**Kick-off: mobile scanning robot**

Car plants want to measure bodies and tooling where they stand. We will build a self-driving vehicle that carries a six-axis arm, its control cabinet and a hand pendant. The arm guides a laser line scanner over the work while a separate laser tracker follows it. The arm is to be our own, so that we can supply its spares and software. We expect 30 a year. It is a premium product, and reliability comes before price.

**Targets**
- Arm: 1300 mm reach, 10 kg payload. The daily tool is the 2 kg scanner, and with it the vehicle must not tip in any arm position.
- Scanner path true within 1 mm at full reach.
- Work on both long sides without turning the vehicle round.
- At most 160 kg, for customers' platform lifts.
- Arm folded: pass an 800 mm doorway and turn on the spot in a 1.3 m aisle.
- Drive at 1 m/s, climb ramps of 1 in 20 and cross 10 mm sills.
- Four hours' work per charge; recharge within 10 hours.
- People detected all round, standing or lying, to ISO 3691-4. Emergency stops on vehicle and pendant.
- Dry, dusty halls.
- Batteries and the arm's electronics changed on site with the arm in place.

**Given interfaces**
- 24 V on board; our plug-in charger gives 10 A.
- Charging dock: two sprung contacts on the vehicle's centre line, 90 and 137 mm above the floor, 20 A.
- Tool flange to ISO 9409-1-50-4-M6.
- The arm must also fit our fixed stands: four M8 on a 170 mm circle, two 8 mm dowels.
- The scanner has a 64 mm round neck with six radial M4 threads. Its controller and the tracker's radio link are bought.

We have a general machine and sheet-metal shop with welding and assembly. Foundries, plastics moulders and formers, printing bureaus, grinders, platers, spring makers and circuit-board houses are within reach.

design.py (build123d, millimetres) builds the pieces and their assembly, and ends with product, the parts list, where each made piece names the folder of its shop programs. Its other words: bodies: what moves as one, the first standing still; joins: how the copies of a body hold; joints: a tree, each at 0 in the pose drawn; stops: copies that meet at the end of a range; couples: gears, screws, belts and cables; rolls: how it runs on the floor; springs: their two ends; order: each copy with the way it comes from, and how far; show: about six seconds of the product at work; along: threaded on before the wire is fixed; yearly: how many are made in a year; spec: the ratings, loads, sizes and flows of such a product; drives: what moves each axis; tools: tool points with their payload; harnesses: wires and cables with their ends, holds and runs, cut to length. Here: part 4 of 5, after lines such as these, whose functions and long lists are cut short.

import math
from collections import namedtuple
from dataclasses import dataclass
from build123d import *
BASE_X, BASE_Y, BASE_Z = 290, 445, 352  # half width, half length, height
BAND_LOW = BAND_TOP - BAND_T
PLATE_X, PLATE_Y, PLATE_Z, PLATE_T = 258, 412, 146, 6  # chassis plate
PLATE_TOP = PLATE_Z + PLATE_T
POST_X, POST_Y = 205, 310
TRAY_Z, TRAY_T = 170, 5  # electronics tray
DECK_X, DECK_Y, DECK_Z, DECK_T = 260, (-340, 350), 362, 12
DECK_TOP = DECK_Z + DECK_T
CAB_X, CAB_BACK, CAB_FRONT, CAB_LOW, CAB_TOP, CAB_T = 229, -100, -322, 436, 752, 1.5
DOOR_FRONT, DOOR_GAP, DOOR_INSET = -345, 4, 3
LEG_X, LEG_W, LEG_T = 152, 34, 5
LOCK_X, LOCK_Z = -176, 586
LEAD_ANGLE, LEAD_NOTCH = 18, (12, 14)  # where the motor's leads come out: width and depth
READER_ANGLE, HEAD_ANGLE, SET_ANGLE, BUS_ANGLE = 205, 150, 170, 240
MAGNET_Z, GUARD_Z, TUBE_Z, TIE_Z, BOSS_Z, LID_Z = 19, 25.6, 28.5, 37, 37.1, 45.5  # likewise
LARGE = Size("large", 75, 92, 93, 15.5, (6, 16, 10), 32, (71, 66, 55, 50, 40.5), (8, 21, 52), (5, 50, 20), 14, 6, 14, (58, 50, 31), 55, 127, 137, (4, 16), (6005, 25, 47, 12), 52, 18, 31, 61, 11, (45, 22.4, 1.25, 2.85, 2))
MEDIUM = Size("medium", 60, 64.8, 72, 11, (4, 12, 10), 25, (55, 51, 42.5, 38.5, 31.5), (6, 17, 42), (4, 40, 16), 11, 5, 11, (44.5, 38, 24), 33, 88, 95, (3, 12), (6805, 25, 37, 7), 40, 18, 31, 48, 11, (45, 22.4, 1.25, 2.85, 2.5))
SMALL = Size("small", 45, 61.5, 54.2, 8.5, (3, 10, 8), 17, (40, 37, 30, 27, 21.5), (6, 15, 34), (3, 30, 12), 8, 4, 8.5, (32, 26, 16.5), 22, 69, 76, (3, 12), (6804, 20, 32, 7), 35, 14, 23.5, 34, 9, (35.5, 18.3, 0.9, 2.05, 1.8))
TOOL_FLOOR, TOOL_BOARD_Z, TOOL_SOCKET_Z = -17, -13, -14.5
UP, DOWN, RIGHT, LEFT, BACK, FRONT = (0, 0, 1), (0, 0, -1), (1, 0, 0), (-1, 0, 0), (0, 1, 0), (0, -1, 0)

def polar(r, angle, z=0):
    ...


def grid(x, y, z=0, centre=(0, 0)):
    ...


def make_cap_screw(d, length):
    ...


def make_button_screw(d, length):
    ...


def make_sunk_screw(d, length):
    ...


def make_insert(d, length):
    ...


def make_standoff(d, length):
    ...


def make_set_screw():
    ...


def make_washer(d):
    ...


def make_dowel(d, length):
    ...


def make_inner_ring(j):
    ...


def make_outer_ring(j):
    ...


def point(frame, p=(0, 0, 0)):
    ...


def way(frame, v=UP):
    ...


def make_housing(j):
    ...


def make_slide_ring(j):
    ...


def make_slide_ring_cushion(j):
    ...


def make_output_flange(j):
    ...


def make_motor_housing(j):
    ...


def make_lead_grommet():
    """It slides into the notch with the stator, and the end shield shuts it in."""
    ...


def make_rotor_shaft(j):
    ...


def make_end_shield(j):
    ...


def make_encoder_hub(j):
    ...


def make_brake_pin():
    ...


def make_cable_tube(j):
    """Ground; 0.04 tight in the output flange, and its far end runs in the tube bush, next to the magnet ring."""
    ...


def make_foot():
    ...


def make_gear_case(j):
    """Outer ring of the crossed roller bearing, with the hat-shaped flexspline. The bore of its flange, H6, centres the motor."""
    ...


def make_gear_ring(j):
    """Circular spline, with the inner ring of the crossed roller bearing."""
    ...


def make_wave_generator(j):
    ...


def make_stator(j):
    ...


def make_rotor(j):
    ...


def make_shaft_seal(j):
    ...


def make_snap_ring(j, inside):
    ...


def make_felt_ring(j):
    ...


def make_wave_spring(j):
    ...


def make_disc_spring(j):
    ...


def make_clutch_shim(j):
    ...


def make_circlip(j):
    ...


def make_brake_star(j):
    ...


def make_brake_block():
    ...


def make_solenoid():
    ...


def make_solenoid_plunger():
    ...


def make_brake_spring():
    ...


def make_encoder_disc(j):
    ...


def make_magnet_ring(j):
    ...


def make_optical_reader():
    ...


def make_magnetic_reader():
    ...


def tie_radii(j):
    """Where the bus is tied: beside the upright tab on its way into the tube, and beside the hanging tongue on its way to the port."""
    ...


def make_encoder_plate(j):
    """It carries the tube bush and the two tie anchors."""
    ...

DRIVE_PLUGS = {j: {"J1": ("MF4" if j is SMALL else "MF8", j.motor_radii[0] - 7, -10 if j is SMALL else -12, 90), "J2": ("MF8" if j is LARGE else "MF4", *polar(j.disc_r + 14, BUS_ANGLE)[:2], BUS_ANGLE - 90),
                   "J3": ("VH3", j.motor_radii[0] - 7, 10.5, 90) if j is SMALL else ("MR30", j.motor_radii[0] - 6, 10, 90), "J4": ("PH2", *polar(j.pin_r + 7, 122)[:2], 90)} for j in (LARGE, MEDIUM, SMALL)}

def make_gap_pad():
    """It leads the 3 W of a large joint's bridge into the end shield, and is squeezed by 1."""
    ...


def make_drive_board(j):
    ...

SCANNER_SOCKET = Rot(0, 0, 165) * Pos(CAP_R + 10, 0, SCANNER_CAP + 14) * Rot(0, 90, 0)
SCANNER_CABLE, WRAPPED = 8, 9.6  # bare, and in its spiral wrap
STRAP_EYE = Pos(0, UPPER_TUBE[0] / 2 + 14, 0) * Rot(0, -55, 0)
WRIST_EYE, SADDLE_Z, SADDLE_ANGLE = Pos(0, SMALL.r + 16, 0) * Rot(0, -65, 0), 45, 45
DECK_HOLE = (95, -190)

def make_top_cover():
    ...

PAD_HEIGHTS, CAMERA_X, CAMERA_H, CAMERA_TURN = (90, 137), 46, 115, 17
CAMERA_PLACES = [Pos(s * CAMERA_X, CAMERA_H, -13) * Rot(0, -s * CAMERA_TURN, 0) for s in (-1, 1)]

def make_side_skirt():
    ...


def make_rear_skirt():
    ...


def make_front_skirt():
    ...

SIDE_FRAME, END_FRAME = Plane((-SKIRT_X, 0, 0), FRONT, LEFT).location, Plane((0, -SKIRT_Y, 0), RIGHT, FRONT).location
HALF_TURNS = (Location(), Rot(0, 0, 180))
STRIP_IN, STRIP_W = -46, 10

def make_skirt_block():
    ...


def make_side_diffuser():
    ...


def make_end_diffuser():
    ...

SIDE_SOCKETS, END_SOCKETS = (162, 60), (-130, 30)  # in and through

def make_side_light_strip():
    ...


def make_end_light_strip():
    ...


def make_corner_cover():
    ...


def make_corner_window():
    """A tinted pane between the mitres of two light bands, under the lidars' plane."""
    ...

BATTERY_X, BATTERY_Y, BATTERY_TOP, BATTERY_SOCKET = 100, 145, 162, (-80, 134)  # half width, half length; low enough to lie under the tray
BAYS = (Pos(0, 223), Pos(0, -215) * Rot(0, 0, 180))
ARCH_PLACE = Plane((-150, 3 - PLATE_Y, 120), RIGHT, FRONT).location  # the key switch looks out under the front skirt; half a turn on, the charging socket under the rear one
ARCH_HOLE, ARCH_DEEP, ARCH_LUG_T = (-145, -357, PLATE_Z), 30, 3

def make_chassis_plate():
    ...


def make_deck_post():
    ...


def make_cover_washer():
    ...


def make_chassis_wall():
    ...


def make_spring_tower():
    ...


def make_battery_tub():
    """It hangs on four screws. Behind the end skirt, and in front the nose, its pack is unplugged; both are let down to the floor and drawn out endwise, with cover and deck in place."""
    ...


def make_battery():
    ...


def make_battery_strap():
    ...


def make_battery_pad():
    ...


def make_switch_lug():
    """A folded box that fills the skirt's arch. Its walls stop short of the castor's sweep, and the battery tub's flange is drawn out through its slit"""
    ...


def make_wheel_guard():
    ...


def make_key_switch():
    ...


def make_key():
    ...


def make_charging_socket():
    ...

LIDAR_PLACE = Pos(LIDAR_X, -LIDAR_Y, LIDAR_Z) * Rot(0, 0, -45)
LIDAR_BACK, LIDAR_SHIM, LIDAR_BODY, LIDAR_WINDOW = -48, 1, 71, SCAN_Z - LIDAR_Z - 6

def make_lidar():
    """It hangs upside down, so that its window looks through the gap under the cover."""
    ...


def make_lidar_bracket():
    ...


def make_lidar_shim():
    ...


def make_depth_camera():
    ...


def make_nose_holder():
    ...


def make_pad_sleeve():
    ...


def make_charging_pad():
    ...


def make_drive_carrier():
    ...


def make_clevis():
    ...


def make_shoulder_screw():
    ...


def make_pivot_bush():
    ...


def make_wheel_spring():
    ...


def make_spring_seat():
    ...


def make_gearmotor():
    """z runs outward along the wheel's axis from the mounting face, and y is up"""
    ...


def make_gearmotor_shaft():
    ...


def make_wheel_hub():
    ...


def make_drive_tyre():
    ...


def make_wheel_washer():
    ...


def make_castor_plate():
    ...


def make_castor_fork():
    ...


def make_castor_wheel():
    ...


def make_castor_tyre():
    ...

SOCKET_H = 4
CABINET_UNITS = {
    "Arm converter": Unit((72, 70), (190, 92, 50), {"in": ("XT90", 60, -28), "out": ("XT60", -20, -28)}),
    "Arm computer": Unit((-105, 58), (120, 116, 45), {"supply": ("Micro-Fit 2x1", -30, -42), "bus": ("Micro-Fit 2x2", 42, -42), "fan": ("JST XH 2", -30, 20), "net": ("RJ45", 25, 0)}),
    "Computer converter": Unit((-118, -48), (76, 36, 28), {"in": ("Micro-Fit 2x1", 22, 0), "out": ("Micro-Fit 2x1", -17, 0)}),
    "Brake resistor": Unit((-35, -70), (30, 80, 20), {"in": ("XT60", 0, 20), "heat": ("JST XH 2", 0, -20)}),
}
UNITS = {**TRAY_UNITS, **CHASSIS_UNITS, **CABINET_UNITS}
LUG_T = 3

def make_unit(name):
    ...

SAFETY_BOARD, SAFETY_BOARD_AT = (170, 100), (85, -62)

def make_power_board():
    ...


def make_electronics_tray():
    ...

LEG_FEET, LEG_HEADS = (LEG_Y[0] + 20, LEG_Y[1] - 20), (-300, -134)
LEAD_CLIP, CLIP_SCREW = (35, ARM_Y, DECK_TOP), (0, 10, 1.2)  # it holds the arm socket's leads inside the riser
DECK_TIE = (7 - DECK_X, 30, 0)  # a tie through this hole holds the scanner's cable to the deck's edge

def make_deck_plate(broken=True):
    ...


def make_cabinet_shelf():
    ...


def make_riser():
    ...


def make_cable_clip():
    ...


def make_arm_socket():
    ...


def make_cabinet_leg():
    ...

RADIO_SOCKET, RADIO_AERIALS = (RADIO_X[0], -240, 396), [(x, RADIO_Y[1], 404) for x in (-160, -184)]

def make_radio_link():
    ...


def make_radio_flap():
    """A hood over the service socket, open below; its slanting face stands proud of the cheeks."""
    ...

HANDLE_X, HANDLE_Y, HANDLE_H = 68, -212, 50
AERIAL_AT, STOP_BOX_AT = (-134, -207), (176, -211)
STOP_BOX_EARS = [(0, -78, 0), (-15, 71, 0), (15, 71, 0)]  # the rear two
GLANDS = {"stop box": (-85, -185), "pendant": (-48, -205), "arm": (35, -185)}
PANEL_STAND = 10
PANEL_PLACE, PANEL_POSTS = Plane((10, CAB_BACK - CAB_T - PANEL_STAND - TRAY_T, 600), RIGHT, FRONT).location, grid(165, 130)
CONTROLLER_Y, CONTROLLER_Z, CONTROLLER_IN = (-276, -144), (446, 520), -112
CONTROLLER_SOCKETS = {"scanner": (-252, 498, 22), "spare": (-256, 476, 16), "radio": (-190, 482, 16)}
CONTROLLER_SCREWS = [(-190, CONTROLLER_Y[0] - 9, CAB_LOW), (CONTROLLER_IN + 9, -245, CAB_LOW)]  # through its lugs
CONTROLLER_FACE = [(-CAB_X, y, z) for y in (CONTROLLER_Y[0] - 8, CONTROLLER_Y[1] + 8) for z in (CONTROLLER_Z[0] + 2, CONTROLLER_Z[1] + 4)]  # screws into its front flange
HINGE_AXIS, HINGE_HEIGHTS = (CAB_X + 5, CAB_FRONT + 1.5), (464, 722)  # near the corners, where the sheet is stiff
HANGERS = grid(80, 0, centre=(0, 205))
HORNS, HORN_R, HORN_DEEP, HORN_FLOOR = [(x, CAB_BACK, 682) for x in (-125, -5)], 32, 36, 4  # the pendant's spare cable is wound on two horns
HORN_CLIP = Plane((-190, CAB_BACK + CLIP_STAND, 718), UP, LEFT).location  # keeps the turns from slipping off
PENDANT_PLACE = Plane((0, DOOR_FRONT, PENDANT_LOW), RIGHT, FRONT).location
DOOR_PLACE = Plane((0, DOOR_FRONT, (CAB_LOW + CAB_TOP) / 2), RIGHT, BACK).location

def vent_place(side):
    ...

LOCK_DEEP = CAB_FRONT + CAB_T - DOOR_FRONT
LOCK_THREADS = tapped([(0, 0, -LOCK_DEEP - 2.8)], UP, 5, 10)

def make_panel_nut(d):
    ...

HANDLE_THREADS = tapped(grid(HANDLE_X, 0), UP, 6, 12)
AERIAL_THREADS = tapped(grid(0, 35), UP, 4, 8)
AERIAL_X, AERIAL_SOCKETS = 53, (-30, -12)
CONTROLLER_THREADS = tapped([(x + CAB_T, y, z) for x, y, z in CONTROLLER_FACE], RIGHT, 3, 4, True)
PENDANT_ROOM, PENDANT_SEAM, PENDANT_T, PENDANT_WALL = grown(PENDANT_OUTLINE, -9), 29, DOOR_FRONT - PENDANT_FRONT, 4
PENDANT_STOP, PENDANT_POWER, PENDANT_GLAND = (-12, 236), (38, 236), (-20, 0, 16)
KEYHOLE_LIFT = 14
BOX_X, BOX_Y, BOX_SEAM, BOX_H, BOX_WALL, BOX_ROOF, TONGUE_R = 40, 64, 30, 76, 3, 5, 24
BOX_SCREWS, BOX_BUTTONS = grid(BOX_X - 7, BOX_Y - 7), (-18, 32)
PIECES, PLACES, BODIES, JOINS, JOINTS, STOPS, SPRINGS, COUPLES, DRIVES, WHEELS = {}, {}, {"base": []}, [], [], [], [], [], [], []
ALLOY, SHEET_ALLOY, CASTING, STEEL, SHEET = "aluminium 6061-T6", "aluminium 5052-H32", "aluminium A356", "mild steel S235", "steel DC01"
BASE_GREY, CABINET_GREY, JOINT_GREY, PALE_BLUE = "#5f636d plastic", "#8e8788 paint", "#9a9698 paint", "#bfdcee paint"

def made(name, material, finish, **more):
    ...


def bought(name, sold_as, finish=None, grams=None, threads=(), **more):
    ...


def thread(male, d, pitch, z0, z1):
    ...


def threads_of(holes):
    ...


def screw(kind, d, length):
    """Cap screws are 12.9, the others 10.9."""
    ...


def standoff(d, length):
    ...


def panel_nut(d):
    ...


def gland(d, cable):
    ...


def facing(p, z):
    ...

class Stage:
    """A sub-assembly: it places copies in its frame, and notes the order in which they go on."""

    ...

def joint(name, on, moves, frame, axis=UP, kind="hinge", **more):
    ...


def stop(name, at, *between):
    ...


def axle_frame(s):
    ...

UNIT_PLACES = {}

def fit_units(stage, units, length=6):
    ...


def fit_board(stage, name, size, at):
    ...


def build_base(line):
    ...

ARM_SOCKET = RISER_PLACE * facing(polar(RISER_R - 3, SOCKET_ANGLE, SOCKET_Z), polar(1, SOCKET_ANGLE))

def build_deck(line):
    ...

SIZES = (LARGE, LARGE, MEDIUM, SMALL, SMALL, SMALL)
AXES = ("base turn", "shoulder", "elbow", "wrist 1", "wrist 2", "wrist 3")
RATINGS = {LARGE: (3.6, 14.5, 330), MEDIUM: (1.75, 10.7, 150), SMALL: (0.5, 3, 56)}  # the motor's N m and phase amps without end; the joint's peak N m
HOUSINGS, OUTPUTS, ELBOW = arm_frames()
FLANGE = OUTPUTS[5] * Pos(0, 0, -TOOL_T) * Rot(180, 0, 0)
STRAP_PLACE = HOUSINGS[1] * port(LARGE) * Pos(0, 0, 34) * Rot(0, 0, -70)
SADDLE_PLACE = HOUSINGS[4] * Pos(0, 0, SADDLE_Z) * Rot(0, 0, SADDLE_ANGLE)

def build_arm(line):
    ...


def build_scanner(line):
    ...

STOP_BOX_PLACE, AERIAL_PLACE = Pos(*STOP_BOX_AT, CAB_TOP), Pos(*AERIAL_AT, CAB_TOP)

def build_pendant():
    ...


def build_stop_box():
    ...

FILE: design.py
def build_cabinet(line):
    case, floor, roof = Stage("cabinet", travel=300), CAB_LOW + CAB_T, CAB_TOP - CAB_T
    shell = case.put(made("Cabinet shell", SHEET, CABINET_GREY))
    left = case.put(made("Cabinet left side", SHEET, CABINET_GREY), side=LEFT, join=(shell, "weld"))  # TIG
    right = case.put(made("Cabinet right side", SHEET, CABINET_GREY), side=RIGHT, join=(shell, "weld"))
    hinges = [(*HINGE_AXIS, z) for z in HINGE_HEIGHTS]
    leaves = case.put(bought("Hinge leaf", "pin half of a weld-on lift-off hinge 50, with stop", CABINET_GREY, material=STEEL), *hinges, side=RIGHT, join=(right, "weld"))
    nuts = [point(STOP_BOX_PLACE, (x, y, -CAB_T)) for x, y, _ in STOP_BOX_EARS] + CONTROLLER_SCREWS
    case.put(bought("Clinch nut M5", "CLINCH M5"), *(facing(p, DOWN) for p in nuts), side=DOWN, travel=20, join=(shell, "press"))
    case.put(bought("Clinch nut M5", "CLINCH M5"), *(facing((x, y - CAB_T, z), FRONT) for x, y, z in HORNS), side=FRONT, travel=20, join=(shell, "press"))
    case.put(made("Cable horn", "PA12", "black plastic"), *(facing(p, BACK) for p in HORNS), side=BACK, travel=40)
    case.screws("Button", 5, 10, [(x, y + HORN_FLOOR, z) for x, y, z in HORNS], BACK, travel=60)
    case.put(bought("Snap clip", "self-adhesive open cable clip for 6", "black plastic", material="PA6", flexible=True), HORN_CLIP, side=BACK, travel=40, join=(shell, "glue"))
    jamb = case.at(Plane((6 - CAB_X, CAB_FRONT, (CAB_LOW + CAB_TOP) / 2), RIGHT, FRONT).location)
    buffers = jamb.put(bought("Door buffer", "self-adhesive rubber buffer 12 x 12 x 4", "black rubber", material="rubber EPDM"), *grid(0, (CAB_TOP - CAB_LOW) / 2 - 12), join=(left, "glue"))
    case.put(bought("Handle", "bow handle 136, M6", "black plastic", 70, threads_of(HANDLE_THREADS)), (0, HANDLE_Y, CAB_TOP))
    case.put(made("Handle channel", SHEET, "zinc steel"), (0, HANDLE_Y, roof), side=DOWN, travel=40)
    case.screws("Button", 6, 12, grid(HANDLE_X, 0, roof - 2, (0, HANDLE_Y)), DOWN, travel=80)
    case.put(bought("Aerial", "two-port 5 GHz aerial", "white plastic", 300, threads_of(AERIAL_THREADS)), AERIAL_PLACE)
    case.screws("Cap", 4, 8, grid(0, 35, roof, AERIAL_AT), DOWN, travel=80)
    for name, (x, y) in GLANDS.items():
        case.put(gland(16, 8 if name == "arm" else 6), facing((x, y, CAB_LOW), DOWN), side=DOWN)
        case.put(bought("Nut M16", "ISO4035 M16x1.5"), (x, y, floor), travel=20)
    case.put(bought("Grommet", "rubber grommet for a 50 hole", "black rubber", material="rubber EPDM"), (*DECK_HOLE, CAB_LOW), side=DOWN)
    for s, wall, name, sold_as, grams in ((-1, left, "Filter fan", "snap-in filter fan 12 V 3 W with finger guard, 152 square", 420), (1, right, "Exit filter", "snap-in exit filter, 152 square", 140)):
        case.at(vent_place(s)).put(bought(name, sold_as, "black plastic", grams, material="ABS"), travel=80, join=(wall, "snap"))
    line.fit(case, path=[(0, 0, 40), (0, -400, 0)])
    line.screws("Button", 5, 8, [(x, y, floor) for x in (-LEG_X, LEG_X) for y in LEG_HEADS])
    panel = Stage("mounting panel", PANEL_PLACE, travel=80)
    panel.put(made("Mounting panel", SHEET_ALLOY, "aluminium"))
    panel.put(standoff(5, PANEL_STAND), *(facing((x, y, -TRAY_T), DOWN) for x, y, _ in PANEL_POSTS), side=DOWN)
    fit_units(panel, CABINET_UNITS, 8)
    fit_board(panel, "Safety board", SAFETY_BOARD, SAFETY_BOARD_AT)
    line.fit(panel, path=[(0, 0, -8), (0, -300, 0)])
    line.at(PANEL_PLACE).screws("Button", 5, 8, PANEL_POSTS, DOWN, -TRAY_T - PANEL_STAND - CAB_T)
    sold_as, spare = "scanner controller 24 V 30 W", facing((-CAB_X - 6, *CONTROLLER_SOCKETS["spare"][:2]), LEFT)
    line.step([line.copy(bought("Scanner controller", sold_as, "black paint", 1300, threads_of(CONTROLLER_THREADS))), line.copy(bought("Socket cap", sold_as, "#7ccf4a plastic", 2), spare)],
              path=[(10, 0, 0), (0, 0, 9.5), (38, 0, 0), (0, -300, 0)])
    line.screws("Button", 3, 6, CONTROLLER_FACE, LEFT)
    line.screws("Button", 5, 8, CONTROLLER_SCREWS, z=floor + LUG_T)
    line.fit(build_stop_box(), travel=40)
    for x, y, _ in STOP_BOX_EARS:
        line.at(STOP_BOX_PLACE).put(screw("Button", 5, 8), (x, y, 4), travel=120)

    front = Stage("door", body="door", travel=60)
    door = front.put(made("Cabinet door", SHEET, CABINET_GREY), DOOR_PLACE)
    front.put(bought("Hinge flap", "socket half of a weld-on lift-off hinge 50", CABINET_GREY, material=STEEL), *hinges, side=RIGHT, join=(door, "weld"))
    lock, sold_as = front.at(Plane((LOCK_X, DOOR_FRONT, LOCK_Z), LEFT, FRONT).location), "quarter-turn cabinet lock with detents"
    barrel, cam = lock.copy(bought("Lock barrel", sold_as, "black plastic", 25, [thread(True, 22, 1, 0, 0.2 - LOCK_DEEP)])), lock.copy(bought("Lock cam", sold_as, "blackened steel", 25, threads_of(LOCK_THREADS)), body="lock")
    lock.step([barrel, cam])
    lock.put(panel_nut(22), (0, 0, -CAB_T - 4), side=DOWN)
    tongue = lock.put(bought("Lock tongue", "cam tongue 42 for a quarter-turn lock", "zinc steel", material=STEEL), side=DOWN, body="lock")
    lock.at(lock.frame, "lock").screws("Button", 5, 8, [(0, 0, -LOCK_DEEP - 3)], DOWN)
    studs = front.at(PENDANT_PLACE).put(made("Hanger stud", "stainless steel 303", "stainless steel"), *HANGERS)
    front.at(PENDANT_PLACE).screws("Cap", 4, 8, HANGERS, DOWN, -CAB_T)
    line.fit(front, path=[(0, 0, 26), (14, 0, 0), (0, -200, 0)])
    line.fit(build_pendant(), path=[(0, 0, KEYHOLE_LIFT), (0, -100, 0)])
    joint("pendant lift", "door", "pendant", PENDANT_PLACE * Pos(*HANGERS[0]), BACK, "slide", range=[0, KEYHOLE_LIFT + 3.5], lifts_off=True)
    for end in (0, KEYHOLE_LIFT + 3.5):
        stop("pendant lift", end, "Pendant back-1", studs[0])
    joint("door", "base", "door", Pos(*HINGE_AXIS, HINGE_HEIGHTS[0]), range=[0, 90], after={"lock": -90}, holds_by="hand", lifts_off=True)
    joint("lock", "door", "lock", lock.frame, range=[-90, 0], holds_by=[cam, barrel])
    stop("door", 0, door, buffers[0])
    stop("door", 90, "Hinge flap-1", leaves[0])
    for end in (-90, 0):
        stop("lock", end, tongue, barrel)


LINE = Stage("robot")
for build in (build_base, build_deck, build_arm, build_cabinet, build_scanner):
    build(LINE)


# ---------------------------------------------------------------- wiring
# No mains comes on board. 24 V, 48 A: two batteries in parallel, each with its 35 A fuse, feed the isolator, which the key switch works. From its breakers: arm 35 A (22 A without end) and
# power board 30 A (26 A). From that board's: drives 20 A (17 A), cabinet 7.5 A (4.2 A), computer, router and safety controller 5 A (3.4 A), lights 2 A (1 A). All of these reset themselves.
# Charging goes past the isolator's switch, by "charge feed" and a 25 A breaker. The socket (10 A, breaker 15 A) fills the 80 Ah in 8 h with the key off. In the dock (20 A) the power board
# closes the pads' relay and sheds the cabinet, which leaves 15.6 A: 5 h.
# Power wires are silicone: 8 mm2 bears 65 A, AWG12 38 A, AWG14 29 A, AWG16 21 A, AWG20 12 A.
# Wheels: a contactor pair, motor controller, then "left motor" and "right motor"; brakes and encoders by "left sense" and "right sense". The cameras take 5 V from the base computer.
# 48 V, 10 A and 20 A for seconds, fused at 15 A: a second contactor pair, arm converter, safety board, arm cable, and from drive board to drive board through the hollow shafts, with the bus;
# three wires a pole as far as the elbow, and a 5 A fuse past it. A large joint at its rated torque and speed takes 17 A, or gives 430 W back; the brake resistor burns 900 W at 55 V.
# The resistor's thermostat lies in the first stop channel: if its transistor sticks, the contactors cut the converter within 20 s, and the safety board, which reads the transistor back, asks sooner.
# The bus is a twisted pair with 120 ohm at both ends, and screened outside the arm's metal.
# Each drive board runs its motor (J3), lifts its brake with 12 V (J4), and carries both encoder readers on 3.3 V. The tool board gives 24 V, 0.6 A.
# 12 V, 3 A: computer converter, arm computer, filter fan. The scanner controller takes 24 V from the safety board and feeds scanner and radio link.
# Network: both lidars, the safety controller and both computers are plugged into the router.
# Safety: the safety controller holds both contactor pairs and reads their mirror contacts. It picks the lidars' fields by the wheels' encoders, stops wheels and arm when a field is entered, and
# lets the wheels run only while the arm is parked. Its two test channels run through the stop buttons on box and pendant; either button brakes arm and wheels, and cuts both 1 s later.
HARNESSES = []
BUS_PAIR = "AWG24 silicone twisted pair"  # a lay of 20 up to the plugs; 120 ohm
CUT_LIST = {  # free lengths
    "rear battery": [220, 245], "front battery": [270, 410, 155], "key switch": [300, 410, 415, 250], "main feed": [310, 250], "arm supply": [120], "drive feed": [175], "switched feed": [140],
    "charging socket": [470, 340], "charge feed": [185, 295, 210], "charging pads": [115, 75, 90, 155, 260], "left motor": [260], "left sense": [360], "left camera": [230], "right motor": [210], "right sense": [235],
    "right camera": [235], "computer feed": [140], "router feed": [115], "safety feed": [285], "contactor coils": [115], "arm contactor coils": [160, 220, 185], "wheel speed": [245],
    "drive data": [215], "base network": [195], "safety network": [285], "front lidar": [180], "front lidar network": [405], "rear lidar": [345, 500], "rear lidar network": [345, 360],
    "left light": [200], "front light": [125, 175], "right light": [310, 180], "rear light": [285, 295], "base wires": [60, 330, 21], "shoulder wires": [34, 290, 21],
    "upper arm wires": [34, 610, 33], "forearm wires": [21, 790, 31], "wrist 1 wires": [21, 180, 31], "wrist 2 wires": [21, 180, 31], "tool wires": [21, 168], "tool socket": [25],
    "base turn motor": [90], "base turn brake": [24], "shoulder motor": [90], "shoulder brake": [24], "elbow motor": [80], "elbow brake": [24], "wrist 1 motor": [75], "wrist 1 brake": [20],
    "wrist 2 motor": [75], "wrist 2 brake": [20], "wrist 3 motor": [75], "wrist 3 brake": [20], "deck feed": [475], "deck stop": [350], "deck network": [745], "converter feed": [135, 620],
    "converter output": [170], "brake resistor": [90], "resistor thermostat": [115], "12 V converter": [175], "arm computer": [125], "computer bus": [170], "fan": [80], "scanner controller": [165],
    "arm cable": [178, 330, 175], "stop box": [205, 310, 195, 175, 360, 35, 70, 60], "pendant": [230, 335, 100, 2455, 1090, 48, 50, 145, 60], "pendant power": [70], "aerial 1": [640],
    "aerial 2": [155, 59, 330], "radio link": [115, 33, 145], "scanner": [360, 800, 1440, 1000]}


def harness(name, after, ends, runs, holds=None, **conductors):
    """Each run lists its ends, holds and points; its free lengths come from the cut list."""
    lengths, laid = iter(CUT_LIST.get(name, ())), []
    for run in runs:
        run = run if isinstance(run, dict) else {"via": run}
        via = [word for item in run["via"][:-1] for word in ([item, next(lengths, 0)] if isinstance(item, str) else [item])]
        laid.append({**run, "via": via + run["via"][-1:]})
    HARNESSES.append(dict(name=name, after=after, ends=ends, holds=holds or {}, runs=laid, **conductors))


def header(board, number, **more):
    return dict(board=board, ref=f"J{number}", keyed="label", **more)


def end_on(copy, by, frame, at, out, row=RIGHT, **more):
    return dict(on=copy, by=by, at=point(frame, at), out=way(frame, out), row=way(frame, row), **more)


def socket_of(name, socket, **more):
    (plug, x, y), (copy, frame) = UNITS[name].sockets[socket], UNIT_PLACES[name]
    return end_on(copy, plug, frame, (x, y, UNITS[name].size[2] + SOCKET_H), UP, keyed="label", **more)


def cable_of(kind, d, wires, ends=("a", "b")):
    return {"kind": kind, "d": d, "from": ends[0], "to": ends[1], **({"cores": [[n, str(p), str(q), c, i] for n, p, q, c, i in wires]} if wires else {"amps": 0.5})}


def lead(name, after, a, b, via, wires=(), cable=None, holds=None, span=("a", "b"), twisted=False, **dress):
    """A harness of one run. wires: (net, pin at a, pin at b, size and colour, amps); in a cable they are its cores. span: the stretch that is covered or dressed."""
    if cable:
        conductors = {"cables": [cable_of(*cable, wires)]}
    else:
        conductors = {"wires": [[n, f"a.{p}", f"b.{q}", c, i] for n, p, q, c, i in wires]}
    via = ["a", *via, "b"]
    start, end = map(via.index, span)
    lay = {"cover": "twisted"} if twisted else {}
    runs = [{"via": via[:start + 1], **lay}, {"via": via[start:end + 1], **lay, **dress}, {"via": via[end:], **lay}]
    harness(name, after, {"a": a, "b": b}, [run for run in runs if len(run["via"]) > 1], holds, **conductors)


def pair(net, size, amps, plus=2, minus="GND"):
    return [(net, plus, plus, size + " red", amps), (minus, 3 - plus, 3 - plus, size + " black", amps)]


def bus_pair(after, size=BUS_PAIR):
    return [(net, after + k, after + k, f"{size} {colour}", 0.1) for k, net, colour in ((1, "A", "white"), (2, "B", "blue"))]


def pin_for_pin(nets, size, amps, colours="white brown green yellow grey pink blue red"):
    return [(net, k, k, f"{size} {colour}".strip(), amps) for k, (net, colour) in enumerate(zip(nets.split(), colours.split()), 1)]


def tie(copy, at, along):
    return dict(tie=copy, at=at, along=along)


def taped(copy, at, along):
    return dict(by="tape", on=copy, at=at, along=along)


def wall_tie(s, y, z, r):
    """Round the top bar of a chassis wall, for a bundle of radius r."""
    return tie(f"Chassis wall-{1 + (s > 0)}", (s * (POST_X - 1.7 - r), y, z), FRONT)


def wire_base():
    power, done = "Power board-1", "@electronics"
    main, heavy, light, tray, shelf = "8 mm2 silicone", "AWG12 silicone", "AWG20", "Electronics tray-1", TRAY_Z + TRAY_T
    packs = (("rear", [(-78, 335, 222), (-55, 262, 190), "t", (95, 255, 230), (152, 288, 268)], {"t": taped("Battery strap-1", (10, 230, BATTERY_TOP + 10.3), RIGHT)}),
             ("front", [(95, -349, 232), (180, -290, 292), "t", "u", (172, 255, 295)], {"t": wall_tie(1, -205, 303, 6.1), "u": wall_tie(1, 190, 303, 6.1)}))
    for k, (bay, (side, via, holds)) in enumerate(zip(BAYS, packs), 1):
        lead(side + " battery", done, end_on(f"Battery-{k}", "XT90", bay, (*BATTERY_SOCKET, BATTERY_TOP + SOCKET_H), UP), socket_of("Isolator", side), via, pair("+24V", main, 24), holds=holds)
    key, inlet = (end_on(copy, "lead", turn * ARCH_PLACE, (0, 0, -ARCH_DEEP), DOWN, pitch=3) for copy, turn in zip(("Key switch-1", "Charging socket-1"), HALF_TURNS))
    front_hole, rear_hole = (point(turn * Pos(0, 0, PLATE_T), ARCH_HOLE) for turn in HALF_TURNS)
    lead("key switch", done, key, socket_of("Isolator", "key"), [front_hole, (-175, -310, 270), "t", "u", (-170, 285, 235), (-125, 372, 160), "v", (105, 374, 168), (172, 330, 245)], pin_for_pin("KEY ON", "AWG22", 0.1),
         holds={"t": wall_tie(-1, -205, 299, 2), "u": wall_tie(-1, 190, 299, 2), "v": taped("Chassis plate-1", (20, 379, PLATE_TOP + 2.2), RIGHT)}, cover="sleeve")
    lead("main feed", done, socket_of("Isolator", "board"), header(power, 1), [(150, 240, 270), (115, 130, 225), (100, 62, 190), "t", (5, 20, 215), (-8, -65, 262)], pair("+24V", main, 26), holds={"t": tie(tray, (60, 55, shelf + 6.2), LEFT)})
    lead("arm supply", done, socket_of("Isolator", "arm"), socket_of("Arm contactors", "in"), [(164, 198, 268)], pair("+24V", main, 22))
    lead("drive feed", done, header(power, 2), socket_of("Contactor pair", "in"), [(0, -128, 265), (45, -168, 280)], pair("DRIVES", heavy, 17))
    lead("switched feed", done, socket_of("Contactor pair", "out"), socket_of("Motor controller", "supply"), [(132, -172, 275), (132, -125, 268)], pair("DRIVES", heavy, 17))
    lead("charging socket", done, inlet, header(power, 5), [rear_hole, (150, 350, 260), (190, 200, 320), "t", (150, 0, 300), (20, -55, 280)], pair("CHARGE", "AWG16 silicone", 10), holds={"t": wall_tie(1, 70, 320, 3.4)}, cover="sleeve")
    lead("charge feed", done, header(power, 13), socket_of("Isolator", "charge"), [(-30, -42, 245), (-18, 15, 190), "t", (60, 140, 175), (112, 222, 176), "u", (122, 345, 205), (142, 332, 262)], pair("BATTERY", heavy, 20),
         holds={"t": taped(tray, (-12, 56, shelf + 4.4), BACK), "u": taped("Chassis plate-1", (118, 290, PLATE_TOP + 4.4), BACK)})
    pads = {name: end_on(f"Cap screw M5x40-{k}", "ring M5", END_FRAME, (0, y, -53), RIGHT, DOWN, after="Cap screw M5x40-1") for k, (name, y) in enumerate(zip(("minus", "plus"), PAD_HEIGHTS), 1)}
    harness("charging pads", done, {**pads, "b": header(power, 4)}, [["minus", (50, -380, 105), "y"], ["plus", (40, -382, 137), "y"], ["y", (45, -355, 195), "front", "back", (0, -42, 190), (-45, -50, 235), "b"]],
            {"y": dict(at=(66, -378, 165), along=UP), "front": taped(tray, (30, -326, shelf + 3.5), BACK), "back": taped(tray, (18, -178, shelf + 3.5), BACK)},
            wires=[["GND", "minus.1", "b.1", "AWG14 silicone black", 20], ["PADS", "plus.1", "b.2", "AWG14 silicone red", 20]])
    for k, (side, s) in enumerate((("left", -1), ("right", 1)), 1):
        motor, sense = socket_of("Motor controller", side), socket_of("Motor controller", side + " sense")
        lead(side + " motor", done, end_on(f"Gearmotor-{k}", "lead", axle_frame(s), (0, 81, -125), BACK), motor, [(s * 59, 0, 215), (motor["at"][0], -38, 262)], pin_for_pin("U V W", "AWG16 silicone", 9, "yellow green blue"), cover="sleeve")
        lead(side + " sense", done, end_on(f"Gearmotor-{k}", "lead", axle_frame(s), (0, 81, -85), BACK), sense, [(s * 99, 6, 225), (sense["at"][0], -25, 275)], pin_for_pin("+5V GND QA QB INDEX PTC BRAKE+ BRAKE-", "", 0.4), ("8x0.14 screened cable", 5))
        camera = end_on(f"Depth camera-{k}", "USB-C", END_FRAME * CAMERA_PLACES[k - 1], (0, 45, -16), BACK, exit=BACK)
        usb = socket_of("Base computer", side)
        lead(side + " camera", done, camera, usb, [(s * 40, -365, 190), (usb["at"][0], -345, 265), (usb["at"][0], -312, 285)], cable=("USB cable", 4))
    lead("computer feed", done, header(power, 6), socket_of("Base computer", "supply"), [(-54, -156, 245), (-44, -205, 260)], pair("AUX", light, 1.1, 1) + bus_pair(2), twisted=True)
    lead("router feed", done, header(power, 7), socket_of("Router", "supply"), [(-106, -158, 235), (-106, -198, 240)], pair("AUX", light, 0.3, 1))
    lead("safety feed", done, header(power, 8), socket_of("Safety controller", "supply"), [(-80, -160, 265), (-10, -235, 285), (42, -268, 288)], pair("AUX", light, 2, 1))
    coils = pin_for_pin("K1+ K1- K2+ K2- TEST MIRROR", "AWG22", 0.3)
    lead("contactor coils", done, socket_of("Safety controller", "wheels"), socket_of("Contactor pair", "coils"), [(97, -240, 280), (95, -205, 272)], coils)
    lead("arm contactor coils", done, socket_of("Safety controller", "arm"), socket_of("Arm contactors", "coils"), [(140, -235, 305), "t", "u", (165, 120, 285)], coils, holds={"t": wall_tie(1, -170, 326, 2.8), "u": wall_tie(1, 40, 326, 2.8)}, cover="sleeve")
    lead("wheel speed", done, socket_of("Motor controller", "speed"), socket_of("Safety controller", "speed"), [(78, -130, 290), (75, -225, 305)], pin_for_pin("LEFTA LEFTB RIGHTA RIGHTB +5V GND", "", 0.1), ("6x0.14 screened cable", 5))
    lead("drive data", done, socket_of("Base computer", "drive"), socket_of("Motor controller", "data"), [(14, -205, 295), (42, -130, 295)], cable=("USB cable", 4))
    lead("base network", done, socket_of("Base computer", "net"), socket_of("Router", "net"), [(-52, -254, 295), (-110, -251, 290)], cable=("Cat6", 5))
    lead("safety network", done, socket_of("Safety controller", "net"), socket_of("Router", "safety"), [(25, -293, 318), (-105, -272, 300)], cable=("Cat6", 5))
    routes = (("front", [(150, -352, 280), (95, -320, 305)], [(130, -345, 305), (0, -325, 325), (-115, -295, 290)]),
              ("rear", [(-150, 345, 275), (-170, 240, 305), "t", (-150, -120, 320), (20, -240, 315)], [(-150, 345, 295), (-170, 240, 318), "t", (-170, -120, 320), (-135, -200, 285)]))
    for k, (turn, (side, *ways)) in enumerate(zip(HALF_TURNS, routes), 1):
        fields, scans = (end_on(f"Lidar-{k}", "lead", turn * LIDAR_PLACE, (LIDAR_BACK, -34, z), LEFT, BACK) for z in (110, 130))
        ties = [{"t": wall_tie(-1, 70, z, 2.8)} if side == "rear" else None for z in (312, 322)]
        lead(side + " lidar", done, fields, socket_of("Safety controller", side), ways[0], pin_for_pin("+24V GND OSSD1 OSSD2 FIELD1 FIELD2", "", 0.3), ("6x0.14 screened cable", 5), ties[0])
        lead(side + " lidar network", done, scans, socket_of("Router", side), ways[1], cable=("Cat6", 5), holds=ties[1])
    strips = (("left", "Side light strip-1", SIDE_FRAME, SIDE_SOCKETS[0], [(-218, -165, 181), (-190, -172, 205), (-150, -120, 235)], None),
              ("front", "End light strip-1", END_FRAME, END_SOCKETS[0], [(-130, -370, 179), "t", (-150, -200, 210), (-135, -165, 225)], {"t": taped("Router-1", (-149, -285, shelf + 30.5), BACK)}),
              ("right", "Side light strip-2", HALF_TURNS[1] * SIDE_FRAME, SIDE_SOCKETS[1], [(218, 60, 181), (170, 50, 205), (40, 66, 196), "t", (-85, 20, 195), (-88, -45, 222)], {"t": tie(tray, (-40, 55, shelf + 2.5), LEFT)}),
              ("rear", "End light strip-2", HALF_TURNS[1] * END_FRAME, END_SOCKETS[1], [(-32, 370, 177), (-60, 325, 170), (-140, 290, 160), "t", (-138, 70, 190), (-128, -40, 222)], {"t": taped("Chassis plate-1", (-150, 190, PLATE_TOP + 2.5), FRONT)}))
    for number, (side, copy, frame, x, via, holds) in enumerate(strips, 9):
        lead(side + " light", "@skirt 4", end_on(copy, "JST PH 4", frame, (x, BAND_LOW - 3.5, STRIP_IN), DOWN), header(power, number), via,
             pin_for_pin("LIGHTS RED GREEN BLUE", "AWG24 silicone", 0.25, "black red green blue"), holds=holds, cover="sleeve")


def arm_power(size, amps, wires=1, net="+48V"):
    """Plus and minus take that many wires each."""
    poles = [(net, f"{size} red")] * wires + [("GND", f"{size} black")] * wires
    return [(name, k, k, wire.strip(), round(amps / wires, 1)) for k, (name, wire) in enumerate(poles, 1)]


def wire_arm():
    numbers = [SIZES[:k + 1].count(j) for k, j in enumerate(SIZES)]
    boards = [f"Drive board {j.name}-{n}" for j, n in zip(SIZES, numbers)]
    plates = [f"Encoder plate {j.name}-{n}" for j, n in zip(SIZES, numbers)]

    def by_shaft(k, hold):
        """From J2 past the plate's tab and through the cable tube: the end, its tie and the way."""
        j, frame, r = SIZES[k], HOUSINGS[k] * Rot(0, 0, BUS_ANGLE), tie_radii(SIZES[k])[0]
        via = [hold, *(point(frame, (0, 0, z)) for z in (j.shield_z + 24, j.shield_z / 2, 0))]
        return header(boards[k], 2), {hold: tie(plates[k], point(frame, (r, 0, j.shield_z + TIE_Z)), way(frame, RIGHT))}, via

    def by_port(k, hold):
        """From J1 past the plate's tongue and out through the side port."""
        j, frame, x = SIZES[k], HOUSINGS[k], tie_radii(SIZES[k])[1]
        (_, plug_x, plug_y, _), y = DRIVE_PLUGS[j]["J1"], -2.7 - j.bus_r
        over, *out = (point(frame, p) for p in (((x + plug_x) / 2, (y + plug_y) / 2, j.shield_z + 35), (j.r - 5, y / 2, j.port_z + 14), (j.port_x - 3, 0, j.port_z)))
        return header(boards[k], 1), {hold: tie(plates[k], point(frame, (x, y, j.shield_z + GUARD_Z - 4.5)), way(frame))}, [over, hold, *out]

    def link(name, k, near, far, wires, between=(), **dress):
        (a, first, out), (b, second, back) = near, far
        lead(name + " wires", f"@{AXES[k]} joint", a, b, [*out, *between, *back[::-1]], wires + bus_pair(len(wires)), holds={**first, **second}, twisted=True, **dress)

    # The bus plugs pass through the cable tubes. The socket's is drawn up as the base joint is lowered, and the arm parts from the deck under that joint's lid.
    inlet = (end_on("Arm socket-1", "lead", ARM_SOCKET, (0, 0, -16), DOWN, pitch=2), {"t": dict(by="Cable clip-1", at=point(Pos(*LEAD_CLIP), (0, 0, 4.4)), along=LEFT, after="Cable clip-1")}, ["t"])
    elbow, braid = [point(ELBOW, p) for p in ((15, 0, 15), (MEDIUM.port_x, 0, 0))], dict(span=("t", "u"), cover="braid")  # in the tubes, over the twisted wires
    link("base", 0, inlet, by_shaft(0, "u"), arm_power("AWG20 silicone", 10, 3))
    link("shoulder", 1, by_port(0, "t"), by_shaft(1, "u"), arm_power("AWG20 silicone", 8, 3))
    link("upper arm", 2, by_port(1, "t"), by_port(2, "u"), arm_power("AWG20 silicone", 5, 3), **braid)
    link("forearm", 3, by_shaft(2, "t"), by_port(3, "u"), arm_power("AWG20 silicone", 3, net="WRISTS>+48V"), elbow, **braid)
    link("wrist 1", 4, by_shaft(3, "t"), by_port(4, "u"), arm_power("AWG22 silicone", 2))
    link("wrist 2", 5, by_shaft(4, "t"), by_port(5, "u"), arm_power("AWG22 silicone", 1.2))
    link("tool", 5, by_shaft(5, "t"), (header("Tool board-1", 1), {}, []), arm_power("AWG22 silicone", 0.4))
    lead("tool socket", "Tool board-1", end_on("Tool socket-1", "lead", OUTPUTS[5], (SMALL.r - 8.5, 0, TOOL_SOCKET_Z), LEFT, BACK, pitch=0.8), header("Tool board-1", 2, fitted_in_place=True), [],
         pin_for_pin("AI2 AI3 DI0 DI1 +24V DO0 DO1 GND", "AWG28 PTFE", 0.6))
    for k, (j, frame, axis) in enumerate(zip(SIZES, HOUSINGS, AXES)):
        _, x, y, _ = DRIVE_PLUGS[j]["J3"]
        size, amps = "AWG22" if j is SMALL else "AWG16", RATINGS[j][1]
        stator = end_on(f"Stator {j.name}-{numbers[k]}", "lead", frame * Rot(0, 0, LEAD_ANGLE), (j.motor_radii[1], 0, j.lead_z), RIGHT, BACK, pitch=2.2)
        lead(axis + " motor", f"@{axis} board", stator, header(boards[k], 3, fitted_in_place=True), [point(frame, p) for p in (polar(j.r - 9, LEAD_ANGLE, j.lead_z + 9), (j.r - 9, y, j.shield_z + 18), (x + 6, y, j.shield_z + 34))], pin_for_pin("U V W", size + " PTFE", amps, "yellow green blue"))
        _, x, y, _ = DRIVE_PLUGS[j]["J4"]
        lead(axis + " brake", f"@{axis} board", end_on(f"Solenoid-{k + 1}", "lead", frame, (-6.5, j.pin_r, j.shield_z + 30), LEFT, BACK, pitch=2), header(boards[k], 4), [point(frame, (x + 3, y - 1, j.shield_z + 28))], pair("+12V", "AWG26", 0.21, 1, "BRAKE"))


def gland_hold(copy):
    piece, number = copy.rsplit("-", 1)
    place = PLACES[piece][int(number) - 1]
    return dict(by=copy, at=point(place, (0, 0, 8)), along=way(place))


def up_the_back(x, top):
    return {name: taped("Cabinet shell-1", (x, CAB_BACK + 3, z), UP) for name, z in (("low", 500), ("high", top))}


def wire_pendant():
    """The stop cores run unbroken to the button. The spare turns lie untied on the horns; taken off, they let the pendant go 3 m from the arm's axis, and the scanner reaches 1.9"""
    inside, turns, r = lambda *p: point(PENDANT_PLACE, p), 4, HORN_R + 3.5
    round_horn = lambda half, angle: tuple(Vector(HORNS[1 - half % 2]) + Vector(math.sin(math.radians(angle)) * r, 3.5 + 6.5 * angle / 360, -math.cos(math.radians(angle)) * r))
    wound = [round_horn(half, 180 * half + a) for half in range(2 * turns + 1) for a in range(0, 181, 30)]
    first, last = round_horn(1, 0), round_horn(1, 360 * turns + 180)
    cores = pin_for_pin("PANEL GND A2 B2 LOOP1 SHUT1 LOOP2 SHUT2", "", 0.45)
    ends = {"a": header("Safety board-1", 8, fitted_in_place=True), "s": {"by": "strip", "at": inside(PENDANT_GLAND[0], 40, PENDANT_GLAND[2]), "along": UP, "body": "pendant"},
            "screen": end_on("Touchscreen-1", "JST XH 4", PENDANT_PLACE, (PENDANT_GLAND[0], 90, 22), FRONT, fitted_in_place=True, after="@pendant front"),
            "stop": end_on("Pendant stop button-1", "solder", PENDANT_PLACE, (PENDANT_STOP[0], PENDANT_STOP[1] - 8, 25), FRONT, pitch=2, after="@pendant front")}
    runs = [["a", (50, -200, 520), (-25, -215, 490), "g", (-58, -180, 380), (-92, -100, 392), (-160, -80, 425), "low", "high"], {"via": ["high", (-185, CAB_BACK + 3.5, 640), first, *wound, last, "clip"], "dressed": True},
            ["clip", (-252, -116, 712), (-262, -165, 636), (-275, -245, 560), (-290, -330, 470), (-268, -385, 385), (-180, -405, 352), (-70, -385, 360), (-25, -365, 400), "h", "s"],
            {"via": ["s", "screen"], "cover": "twisted"}, ["s", inside(-14, 80, 8), "t", "stop"]]
    holds = {"g": gland_hold("Gland M16 for 6-2"), **up_the_back(-206, 595), "clip": dict(by="Snap clip-1", at=point(HORN_CLIP), along=LEFT), "h": gland_hold("Gland M12 for 6-2"),
             "t": {**taped("Pendant back-1", inside(PENDANT_STOP[0], 175, PENDANT_WALL + 1.8), UP), "after": "Pendant back-1"}}
    harness("pendant", "@pendant", ends, runs, holds, cables=[cable_of("4x2x0.25 twisted pair cable", 6, cores, ("a", "s"))],
            wires=[[n, f"s.{p}", f"screen.{p}" if p < 5 else f"stop.{p - 4}", "0.25 mm2 " + c, i] for n, p, _, c, i in cores])
    x, y = PENDANT_POWER
    lead("pendant power", "Touchscreen-1", end_on("Touchscreen-1", "JST PH 2", PENDANT_PLACE, (x, 160, 23), BACK), end_on("Push button-1", "solder", PENDANT_PLACE, (x, y - 8, 25), FRONT, pitch=2), [], pin_for_pin("ON GND", "AWG24", 0.1))

def wire_cabinet():
    safety, here, done, heavy = "Safety board-1", Location(), "@mounting panel", "AWG12 silicone"
    rise = lambda x, y: [(DECK_HOLE[0] + x, DECK_HOLE[1] + y, z) for z in (BASE_Z - 8, CAB_LOW + 6)]
    below = dict(after="@electronics")
    lead("deck feed", done, header("Power board-1", 3, **below), header(safety, 1), [(0, -142, 290), (70, -172, 318), *rise(-6, 12), (150, -195, 515)], pair("DECK", "AWG16 silicone", 4.2))
    lead("deck stop", done, socket_of("Safety controller", "stop", **below), header(safety, 10), [(106, -255, 305), *rise(3, -12), (135, -185, 490)],
         pin_for_pin("TEST1 STOP1 TEST2 STOP2 RESET GUARD1 GUARD2 PARK1 PARK2 GND", "", 0.1, "white brown green yellow grey pink blue red violet black"), ("10x0.25 cable", 6.8))
    lead("deck network", done, socket_of("Router", "deck", **below), socket_of("Arm computer", "net"), [(-110, -222, 295), (30, -195, 305), *rise(-12, -2), (60, -235, 560), (-50, -235, 655)], cable=("Cat6", 5))
    lead("converter feed", done, socket_of("Arm contactors", "out", **below), socket_of("Arm converter", "in"), [(165, 92, 275), "t", (160, -110, 305), *rise(9, 4), (130, -235, 560), (142, -225, 632)],
         pair("+24V", "8 mm2 silicone", 22), holds={"t": {**wall_tie(1, 30, 288, 6.1), **below}})
    lead("converter output", done, socket_of("Arm converter", "out"), header(safety, 3), [(68, -215, 634), (108, -205, 584)], pair("RAW48", heavy, 10))
    lead("brake resistor", done, header(safety, 5), socket_of("Brake resistor", "in"), [(-3, -185, 546)], pair("+48V", "AWG16 silicone", 2, minus="BURN"))
    lead("resistor thermostat", done, header(safety, 11), socket_of("Brake resistor", "heat"), [(35, -160, 508), (-15, -166, 504)], pin_for_pin("TEST1 COOL", "AWG24 PTFE", 0.1))
    lead("12 V converter", done, header(safety, 6), socket_of("Computer converter", "in"), [(8, -185, 570), (-72, -190, 556)], pair("AUX", "AWG20", 1.4, 1))
    lead("arm computer", done, socket_of("Computer converter", "out"), socket_of("Arm computer", "supply"), [(-125, -195, 562), (-125, -200, 604)], pair("+12V", "AWG20", 2.4, 1))
    lead("computer bus", done, header(safety, 7), socket_of("Arm computer", "bus"), [(32, -190, 582), (-40, -200, 611)], pin_for_pin("- GND A2 B2", "AWG24", 0.1, "- black white blue")[1:], twisted=True)
    lead("fan", done, end_on("Filter fan-1", "lead", vent_place(-1), (0, 0, -45), DOWN), socket_of("Arm computer", "fan"), [(-140, -192, 674)], pair("+12V", "AWG24", 0.25, 1))
    lead("scanner controller", "Scanner controller-1", header(safety, 2), end_on("Scanner controller-1", "Micro-Fit 2x1", here, (CONTROLLER_IN, -162, 505), RIGHT, UP), [(5, -182, 516), (-45, -182, 510)], pair("AUX", "AWG20", 2.2, 1))
    lead("arm cable", done, header(safety, 4, fitted_in_place=True), end_on("Arm socket-1", "M23", ARM_SOCKET, (0, 0, 20), UP), [(108, -200, 510), (52, -212, 497), "g", (70, -185, 372), (150, -180, 380), (225, -130, 380), "t", (240, 25, 398)],
         [*arm_power("", 10, 3), *bus_pair(6, "0.25 mm2"), ("GND", 9, 9, "drain 0.25 mm2", 0)], ("6x0.5 robot cable with a screened twisted pair 2x0.25, 120 ohm, and drain", 8),
         {"g": gland_hold("Gland M16 for 8-1"), "t": taped("Deck plate-1", (238, -60, DECK_TOP + 4), BACK)})

    stop_loop = pin_for_pin("COOL LOOP1 TEST2 LOOP2 PANEL RESET", "", 0.1)
    ends = {"a": header(safety, 9, fitted_in_place=True), "s": {"by": "strip", "at": point(STOP_BOX_PLACE, (0, 38, 28)), "along": FRONT},
            "stop": end_on("Box stop button-1", "screw", STOP_BOX_PLACE, (0, BOX_BUTTONS[0], BOX_H - 34), DOWN, pitch=5, after="Reset button-1"), "reset": end_on("Reset button-1", "screw", STOP_BOX_PLACE, (0, BOX_BUTTONS[1] - 11, BOX_H - 28), FRONT, pitch=5, after="Reset button-1")}
    harness("stop box", "@stop box", ends, [["a", (15, -185, 505), (-55, -190, 490), "g", (-92, -155, 385), (-115, -98, 386), (-185, -88, 410), "low", "high", (-195, -98, 752), "top", (20, -110, 758), (110, -85, 778), (165, -75, 784), "h", "s"],
                                            ["s", point(STOP_BOX_PLACE, (0, -5, 22)), "stop"], ["s", point(STOP_BOX_PLACE, (0, 6, 36)), "reset"]],
            {"g": gland_hold("Gland M16 for 6-1"), "h": gland_hold("Gland M12 for 6-1"), "top": taped("Cabinet shell-1", (-100, CAB_BACK - 15, CAB_TOP + 3), RIGHT),
             **up_the_back(-219, 690)},
            cables=[cable_of("6x0.25 cable", 6, stop_loop, ("a", "s"))],
            wires=[[n, f"s.{p}", f"stop.{p}" if p < 5 else f"reset.{p - 4}", "0.25 mm2 " + c, i] for n, p, _, c, i in stop_loop])
    wire_pendant()

    marker = lambda *at: dict(holds={name: dict(at=p, along=tuple(Vector(at[1]) - Vector(at[0]))) for name, p in zip("mn", at)}, span=("m", "n"), cover="white shrink")
    ways = (([(-258, -205, 742), (-272, -180, 654), (-300, -228, 555), (-300, -225, 470), (-262, -165, 408), (-200, -148, 400), (-165, -175, 404)], {}),
            ([(-252, -195, 745), "m", "n", (-284, -215, 530), (-272, -212, 455), (-232, -175, 412), (-192, -184, 404)], marker((-271, -170, 665), (-278, -182, 608))))
    for k, (y, low, (via, dress)) in enumerate(zip(AERIAL_SOCKETS, RADIO_AERIALS, ways), 1):
        lead(f"aerial {k}", "@stop box", end_on("Aerial-1", "SMA", AERIAL_PLACE, (-AERIAL_X - 6, y, 22), LEFT, BACK), end_on("Radio link-1", "SMA", here, low, BACK), via, cable=("coax", 5), **dress)
    panel = lambda by, name: end_on("Scanner controller-1", by, here, (-CAB_X - 6, *CONTROLLER_SOCKETS[name][:2]), LEFT, BACK)
    lead("radio link", "@stop box", panel("M12 8", "radio"), end_on("Radio link-1", "M12 8", here, RADIO_SOCKET, LEFT, BACK), [(-325, -197, 484), "m", "n", (-320, -238, 392)], pin_for_pin("+24V GND TX+ TX- RX+ RX- SYNC+ SYNC-", "", 0.45), ("8x0.14 screened cable", 5),
         **marker((-364, -216, 460), (-356, -226, 430)))
    # Three loops of slack: to the upper arm for base turn and shoulder, to the wrist for elbow and wrist 1, and behind the wrists for the last two joints
    eye = lambda copy, place: dict(by=copy, at=point(place), along=way(place))
    holds = {"wrap": tie("Deck plate-1", (-DECK_X - WRAPPED / 2, DECK_TIE[1], DECK_Z + DECK_T / 2), BACK), "clip": eye("Arm strap-1", STRAP_PLACE * STRAP_EYE), "wrist": eye("Wrist saddle-1", SADDLE_PLACE * WRIST_EYE)}
    lead("scanner", "Wrist saddle-1", panel("push-pull", "scanner"), end_on("Scanner-1", "push-pull", FLANGE * SCANNER_SOCKET, (0, 0, 0), UP),
         [(-335, -200, 470), (-310, -80, 400), "wrap", (-258, 165, 380), (-190, 265, 385), (-70, 320, 430), (15, 280, 540), (45, 185, 640), "clip",
          (260, 55, 730), (440, 0, 590), (580, -100, 520), (660, -230, 590), (650, -350, 760), (590, -380, 910), "wrist",
          (500, -170, 990), (570, -20, 950), (700, 0, 870), (700, -120, 830)],
         pin_for_pin("+24V GND TX+ TX- RX+ RX- SYNC+ SYNC-", "", 0.5), ("8x0.25 screened robot cable, green", SCANNER_CABLE), holds, span=("wrap", "b"), cover="spiral")


for wire in (wire_base, wire_arm, wire_cabinet):
    wire()


def copies(name, piece):
    return [place * piece for place in PLACES[name]]


if __name__ == "__main__":
    assembly = Compound(children=[
        *copies("Chassis plate", make_chassis_plate()),  # Chassis plate
        *copies("Battery tub", make_battery_tub()),  # Battery tub
        *copies("Wheel guard", make_wheel_guard()),  # Wheel guard
        *copies("Switch lug", make_switch_lug()),  # Switch lug
        *copies("Spring tower", make_spring_tower()),  # Spring tower
        *copies("Lidar bracket", make_lidar_bracket()),  # Lidar bracket
        *copies("Deck post", make_deck_post()),  # Deck post
        *copies("Chassis wall", make_chassis_wall()),  # Chassis wall
        *copies("Spring seat", make_spring_seat()),  # Spring seat
        *copies("Wheel spring", make_wheel_spring()),  # Wheel spring
        *copies("Drive carrier", make_drive_carrier()),  # Drive carrier
        *copies("Pivot bush", make_pivot_bush()),  # Pivot bush
        *copies("Gearmotor", make_gearmotor()),  # Gearmotor
        *copies("Gearmotor shaft", make_gearmotor_shaft()),  # Gearmotor shaft
        *copies("Button screw M6x30", make_button_screw(6, 30)),  # Button screw M6x30
        *copies("Clevis", make_clevis()),  # Clevis
        *copies("Cap screw M6x16", make_cap_screw(6, 16)),  # Cap screw M6x16
        *copies("Shoulder screw", make_shoulder_screw()),  # Shoulder screw
        *copies("Wheel hub", make_wheel_hub()),  # Wheel hub
        *copies("Drive tyre", make_drive_tyre()),  # Drive tyre
        *copies("Wheel washer", make_wheel_washer()),  # Wheel washer
        *copies("Button screw M6x16", make_button_screw(6, 16)),  # Button screw M6x16
        *copies("Castor plate", make_castor_plate()),  # Castor plate
        *copies("Castor fork", make_castor_fork()),  # Castor fork
        *copies("Castor wheel", make_castor_wheel()),  # Castor wheel
        *copies("Castor tyre", make_castor_tyre()),  # Castor tyre
        *copies("Button screw M6x12", make_button_screw(6, 12)),  # Button screw M6x12
        *copies("Lidar shim", make_lidar_shim()),  # Lidar shim
        *copies("Lidar", make_lidar()),  # Lidar
        *copies("Cap screw M5x12", make_cap_screw(5, 12)),  # Cap screw M5x12
        *copies("Battery", make_battery()),  # Battery
        *copies("Battery strap", make_battery_strap()),  # Battery strap
        *copies("Battery pad", make_battery_pad()),  # Battery pad
        *copies("Button screw M6x8", make_button_screw(6, 8)),  # Button screw M6x8
        *copies("Isolator", make_unit("Isolator")),  # Isolator
        *copies("Contactor pair", make_unit("Contactor pair")),  # Contactor pair
        *copies("Cap screw M4x8", make_cap_screw(4, 8)),  # Cap screw M4x8
        *copies("Key switch", make_key_switch()),  # Key switch
        *copies("Key", make_key()),  # Key
        *copies("Charging socket", make_charging_socket()),  # Charging socket
        *copies("Panel nut M22", make_panel_nut(22)),  # Panel nut M22
        *copies("Nose holder", make_nose_holder()),  # Nose holder
        *copies("Depth camera", make_depth_camera()),  # Depth camera
        *copies("Cap screw M3x10", make_cap_screw(3, 10)),  # Cap screw M3x10
        *copies("Charging pad", make_charging_pad()),  # Charging pad
        *copies("Pad sleeve", make_pad_sleeve()),  # Pad sleeve
        *copies("Washer M5", make_washer(5)),  # Washer M5
        *copies("Cap screw M5x40", make_cap_screw(5, 40)),  # Cap screw M5x40
        *copies("Cap screw M5x16", make_cap_screw(5, 16)),  # Cap screw M5x16
        *copies("Standoff M5x18", make_standoff(5, 18)),  # Standoff M5x18
        *copies("Electronics tray", make_electronics_tray()),  # Electronics tray
        *copies("Motor controller", make_unit("Motor controller")),  # Motor controller
        *copies("Safety controller", make_unit("Safety controller")),  # Safety controller
        *copies("Base computer", make_unit("Base computer")),  # Base computer
        *copies("Router", make_unit("Router")),  # Router
        *copies("Standoff M3x8", make_standoff(3, 8)),  # Standoff M3x8
        *copies("Power board", make_power_board()),  # Power board
        *copies("Button screw M3x6", make_button_screw(3, 6)),  # Button screw M3x6
        *copies("Button screw M5x12", make_button_screw(5, 12)),  # Button screw M5x12
        *copies("Corner cover", make_corner_cover()),  # Corner cover
        *copies("Insert M5x8", make_insert(5, 8)),  # Insert M5x8
        *copies("Corner window", make_corner_window()),  # Corner window
        *copies("Side skirt", make_side_skirt()),  # Side skirt
        *copies("Skirt block", make_skirt_block()),  # Skirt block
        *copies("Side diffuser", make_side_diffuser()),  # Side diffuser
        *copies("Side light strip", make_side_light_strip()),  # Side light strip
        *copies("Front skirt", make_front_skirt()),  # Front skirt
        *copies("End diffuser", make_end_diffuser()),  # End diffuser
        *copies("End light strip", make_end_light_strip()),  # End light strip
        *copies("Rear skirt", make_rear_skirt()),  # Rear skirt
        *copies("Top cover", make_top_cover()),  # Top cover
        *copies("Cover washer", make_cover_washer()),  # Cover washer
        *copies("Deck plate", make_deck_plate()),  # Deck plate
        *copies("Riser", make_riser()),  # Riser
        *copies("Sunk screw M8x30", make_sunk_screw(8, 30)),  # Sunk screw M8x30
        *copies("Dowel 8x20", make_dowel(8, 20)),  # Dowel 8x20
        *copies("Arm socket", make_arm_socket()),  # Arm socket
        *copies("Cable clip", make_cable_clip()),  # Cable clip
        *copies("Cabinet shelf", make_cabinet_shelf()),  # Cabinet shelf
        *copies("Button screw M5x10", make_button_screw(5, 10)),  # Button screw M5x10
        *copies("Cabinet leg", make_cabinet_leg()),  # Cabinet leg
        *copies("Radio link", make_radio_link()),  # Radio link
        *copies("Cap screw M10x30", make_cap_screw(10, 30)),  # Cap screw M10x30
        *copies("Radio flap", make_radio_flap()),  # Radio flap
        *copies("Foot", make_foot()),  # Foot
        *copies("Cap screw M8x30", make_cap_screw(8, 30)),  # Cap screw M8x30
        *copies("Rotor shaft large", make_rotor_shaft(LARGE)),  # Rotor shaft large
        *copies("Rotor large", make_rotor(LARGE)),  # Rotor large
        *copies("Inner ring large", make_inner_ring(LARGE)),  # Inner ring large
        *copies("Outer ring large", make_outer_ring(LARGE)),  # Outer ring large
        *copies("Motor housing large", make_motor_housing(LARGE)),  # Motor housing large
        *copies("Stator large", make_stator(LARGE)),  # Stator large
        *copies("Lead grommet", make_lead_grommet()),  # Lead grommet
        *copies("Dowel 3x8", make_dowel(3, 8)),  # Dowel 3x8
        *copies("Bore snap ring large", make_snap_ring(LARGE, True)),  # Bore snap ring large
        *copies("Shaft snap ring large", make_snap_ring(LARGE, False)),  # Shaft snap ring large
        *copies("Shaft seal large", make_shaft_seal(LARGE)),  # Shaft seal large
        *copies("Housing large", make_housing(LARGE)),  # Housing large
        *copies("Gear case large", make_gear_case(LARGE)),  # Gear case large
        *copies("Gear ring large", make_gear_ring(LARGE)),  # Gear ring large
        *copies("Wave generator large", make_wave_generator(LARGE)),  # Wave generator large
        *copies("Cap screw M5x50", make_cap_screw(5, 50)),  # Cap screw M5x50
        *copies("Button screw M3x5", make_button_screw(3, 5)),  # Button screw M3x5
        *copies("Output flange large", make_output_flange(LARGE)),  # Output flange large
        *copies("Cable tube large", make_cable_tube(LARGE)),  # Cable tube large
        *copies("Felt ring large", make_felt_ring(LARGE)),  # Felt ring large
        *copies("Slide ring cushion large", make_slide_ring_cushion(LARGE)),  # Slide ring cushion large
        *copies("Slide ring large", make_slide_ring(LARGE)),  # Slide ring large
        *copies("Cap screw M5x20", make_cap_screw(5, 20)),  # Cap screw M5x20
        *copies("Wave spring large", make_wave_spring(LARGE)),  # Wave spring large
        *copies("End shield large", make_end_shield(LARGE)),  # End shield large
        *copies("Cap screw M4x16", make_cap_screw(4, 16)),  # Cap screw M4x16
        *copies("Brake star large", make_brake_star(LARGE)),  # Brake star large
        *copies("Disc spring large", make_disc_spring(LARGE)),  # Disc spring large
        *copies("Clutch shim large", make_clutch_shim(LARGE)),  # Clutch shim large
        *copies("Circlip large", make_circlip(LARGE)),  # Circlip large
        *copies("Brake block", make_brake_block()),  # Brake block
        *copies("Solenoid plunger", make_solenoid_plunger()),  # Solenoid plunger
        *copies("Brake pin", make_brake_pin()),  # Brake pin
        *copies("Brake spring", make_brake_spring()),  # Brake spring
        *copies("Solenoid", make_solenoid()),  # Solenoid
        *copies("Cap screw M3x25", make_cap_screw(3, 25)),  # Cap screw M3x25
        *copies("Gap pad", make_gap_pad()),  # Gap pad
        *copies("Drive board large", make_drive_board(LARGE)),  # Drive board large
        *copies("Optical reader", make_optical_reader()),  # Optical reader
        *copies("Magnetic reader", make_magnetic_reader()),  # Magnetic reader
        *copies("Encoder hub large", make_encoder_hub(LARGE)),  # Encoder hub large
        *copies("Encoder disc large", make_encoder_disc(LARGE)),  # Encoder disc large
        *copies("Set screw", make_set_screw()),  # Set screw
        *copies("Magnet ring large", make_magnet_ring(LARGE)),  # Magnet ring large
        *copies("Standoff M3x16", make_standoff(3, 16)),  # Standoff M3x16
        *copies("Encoder plate large", make_encoder_plate(LARGE)),  # Encoder plate large
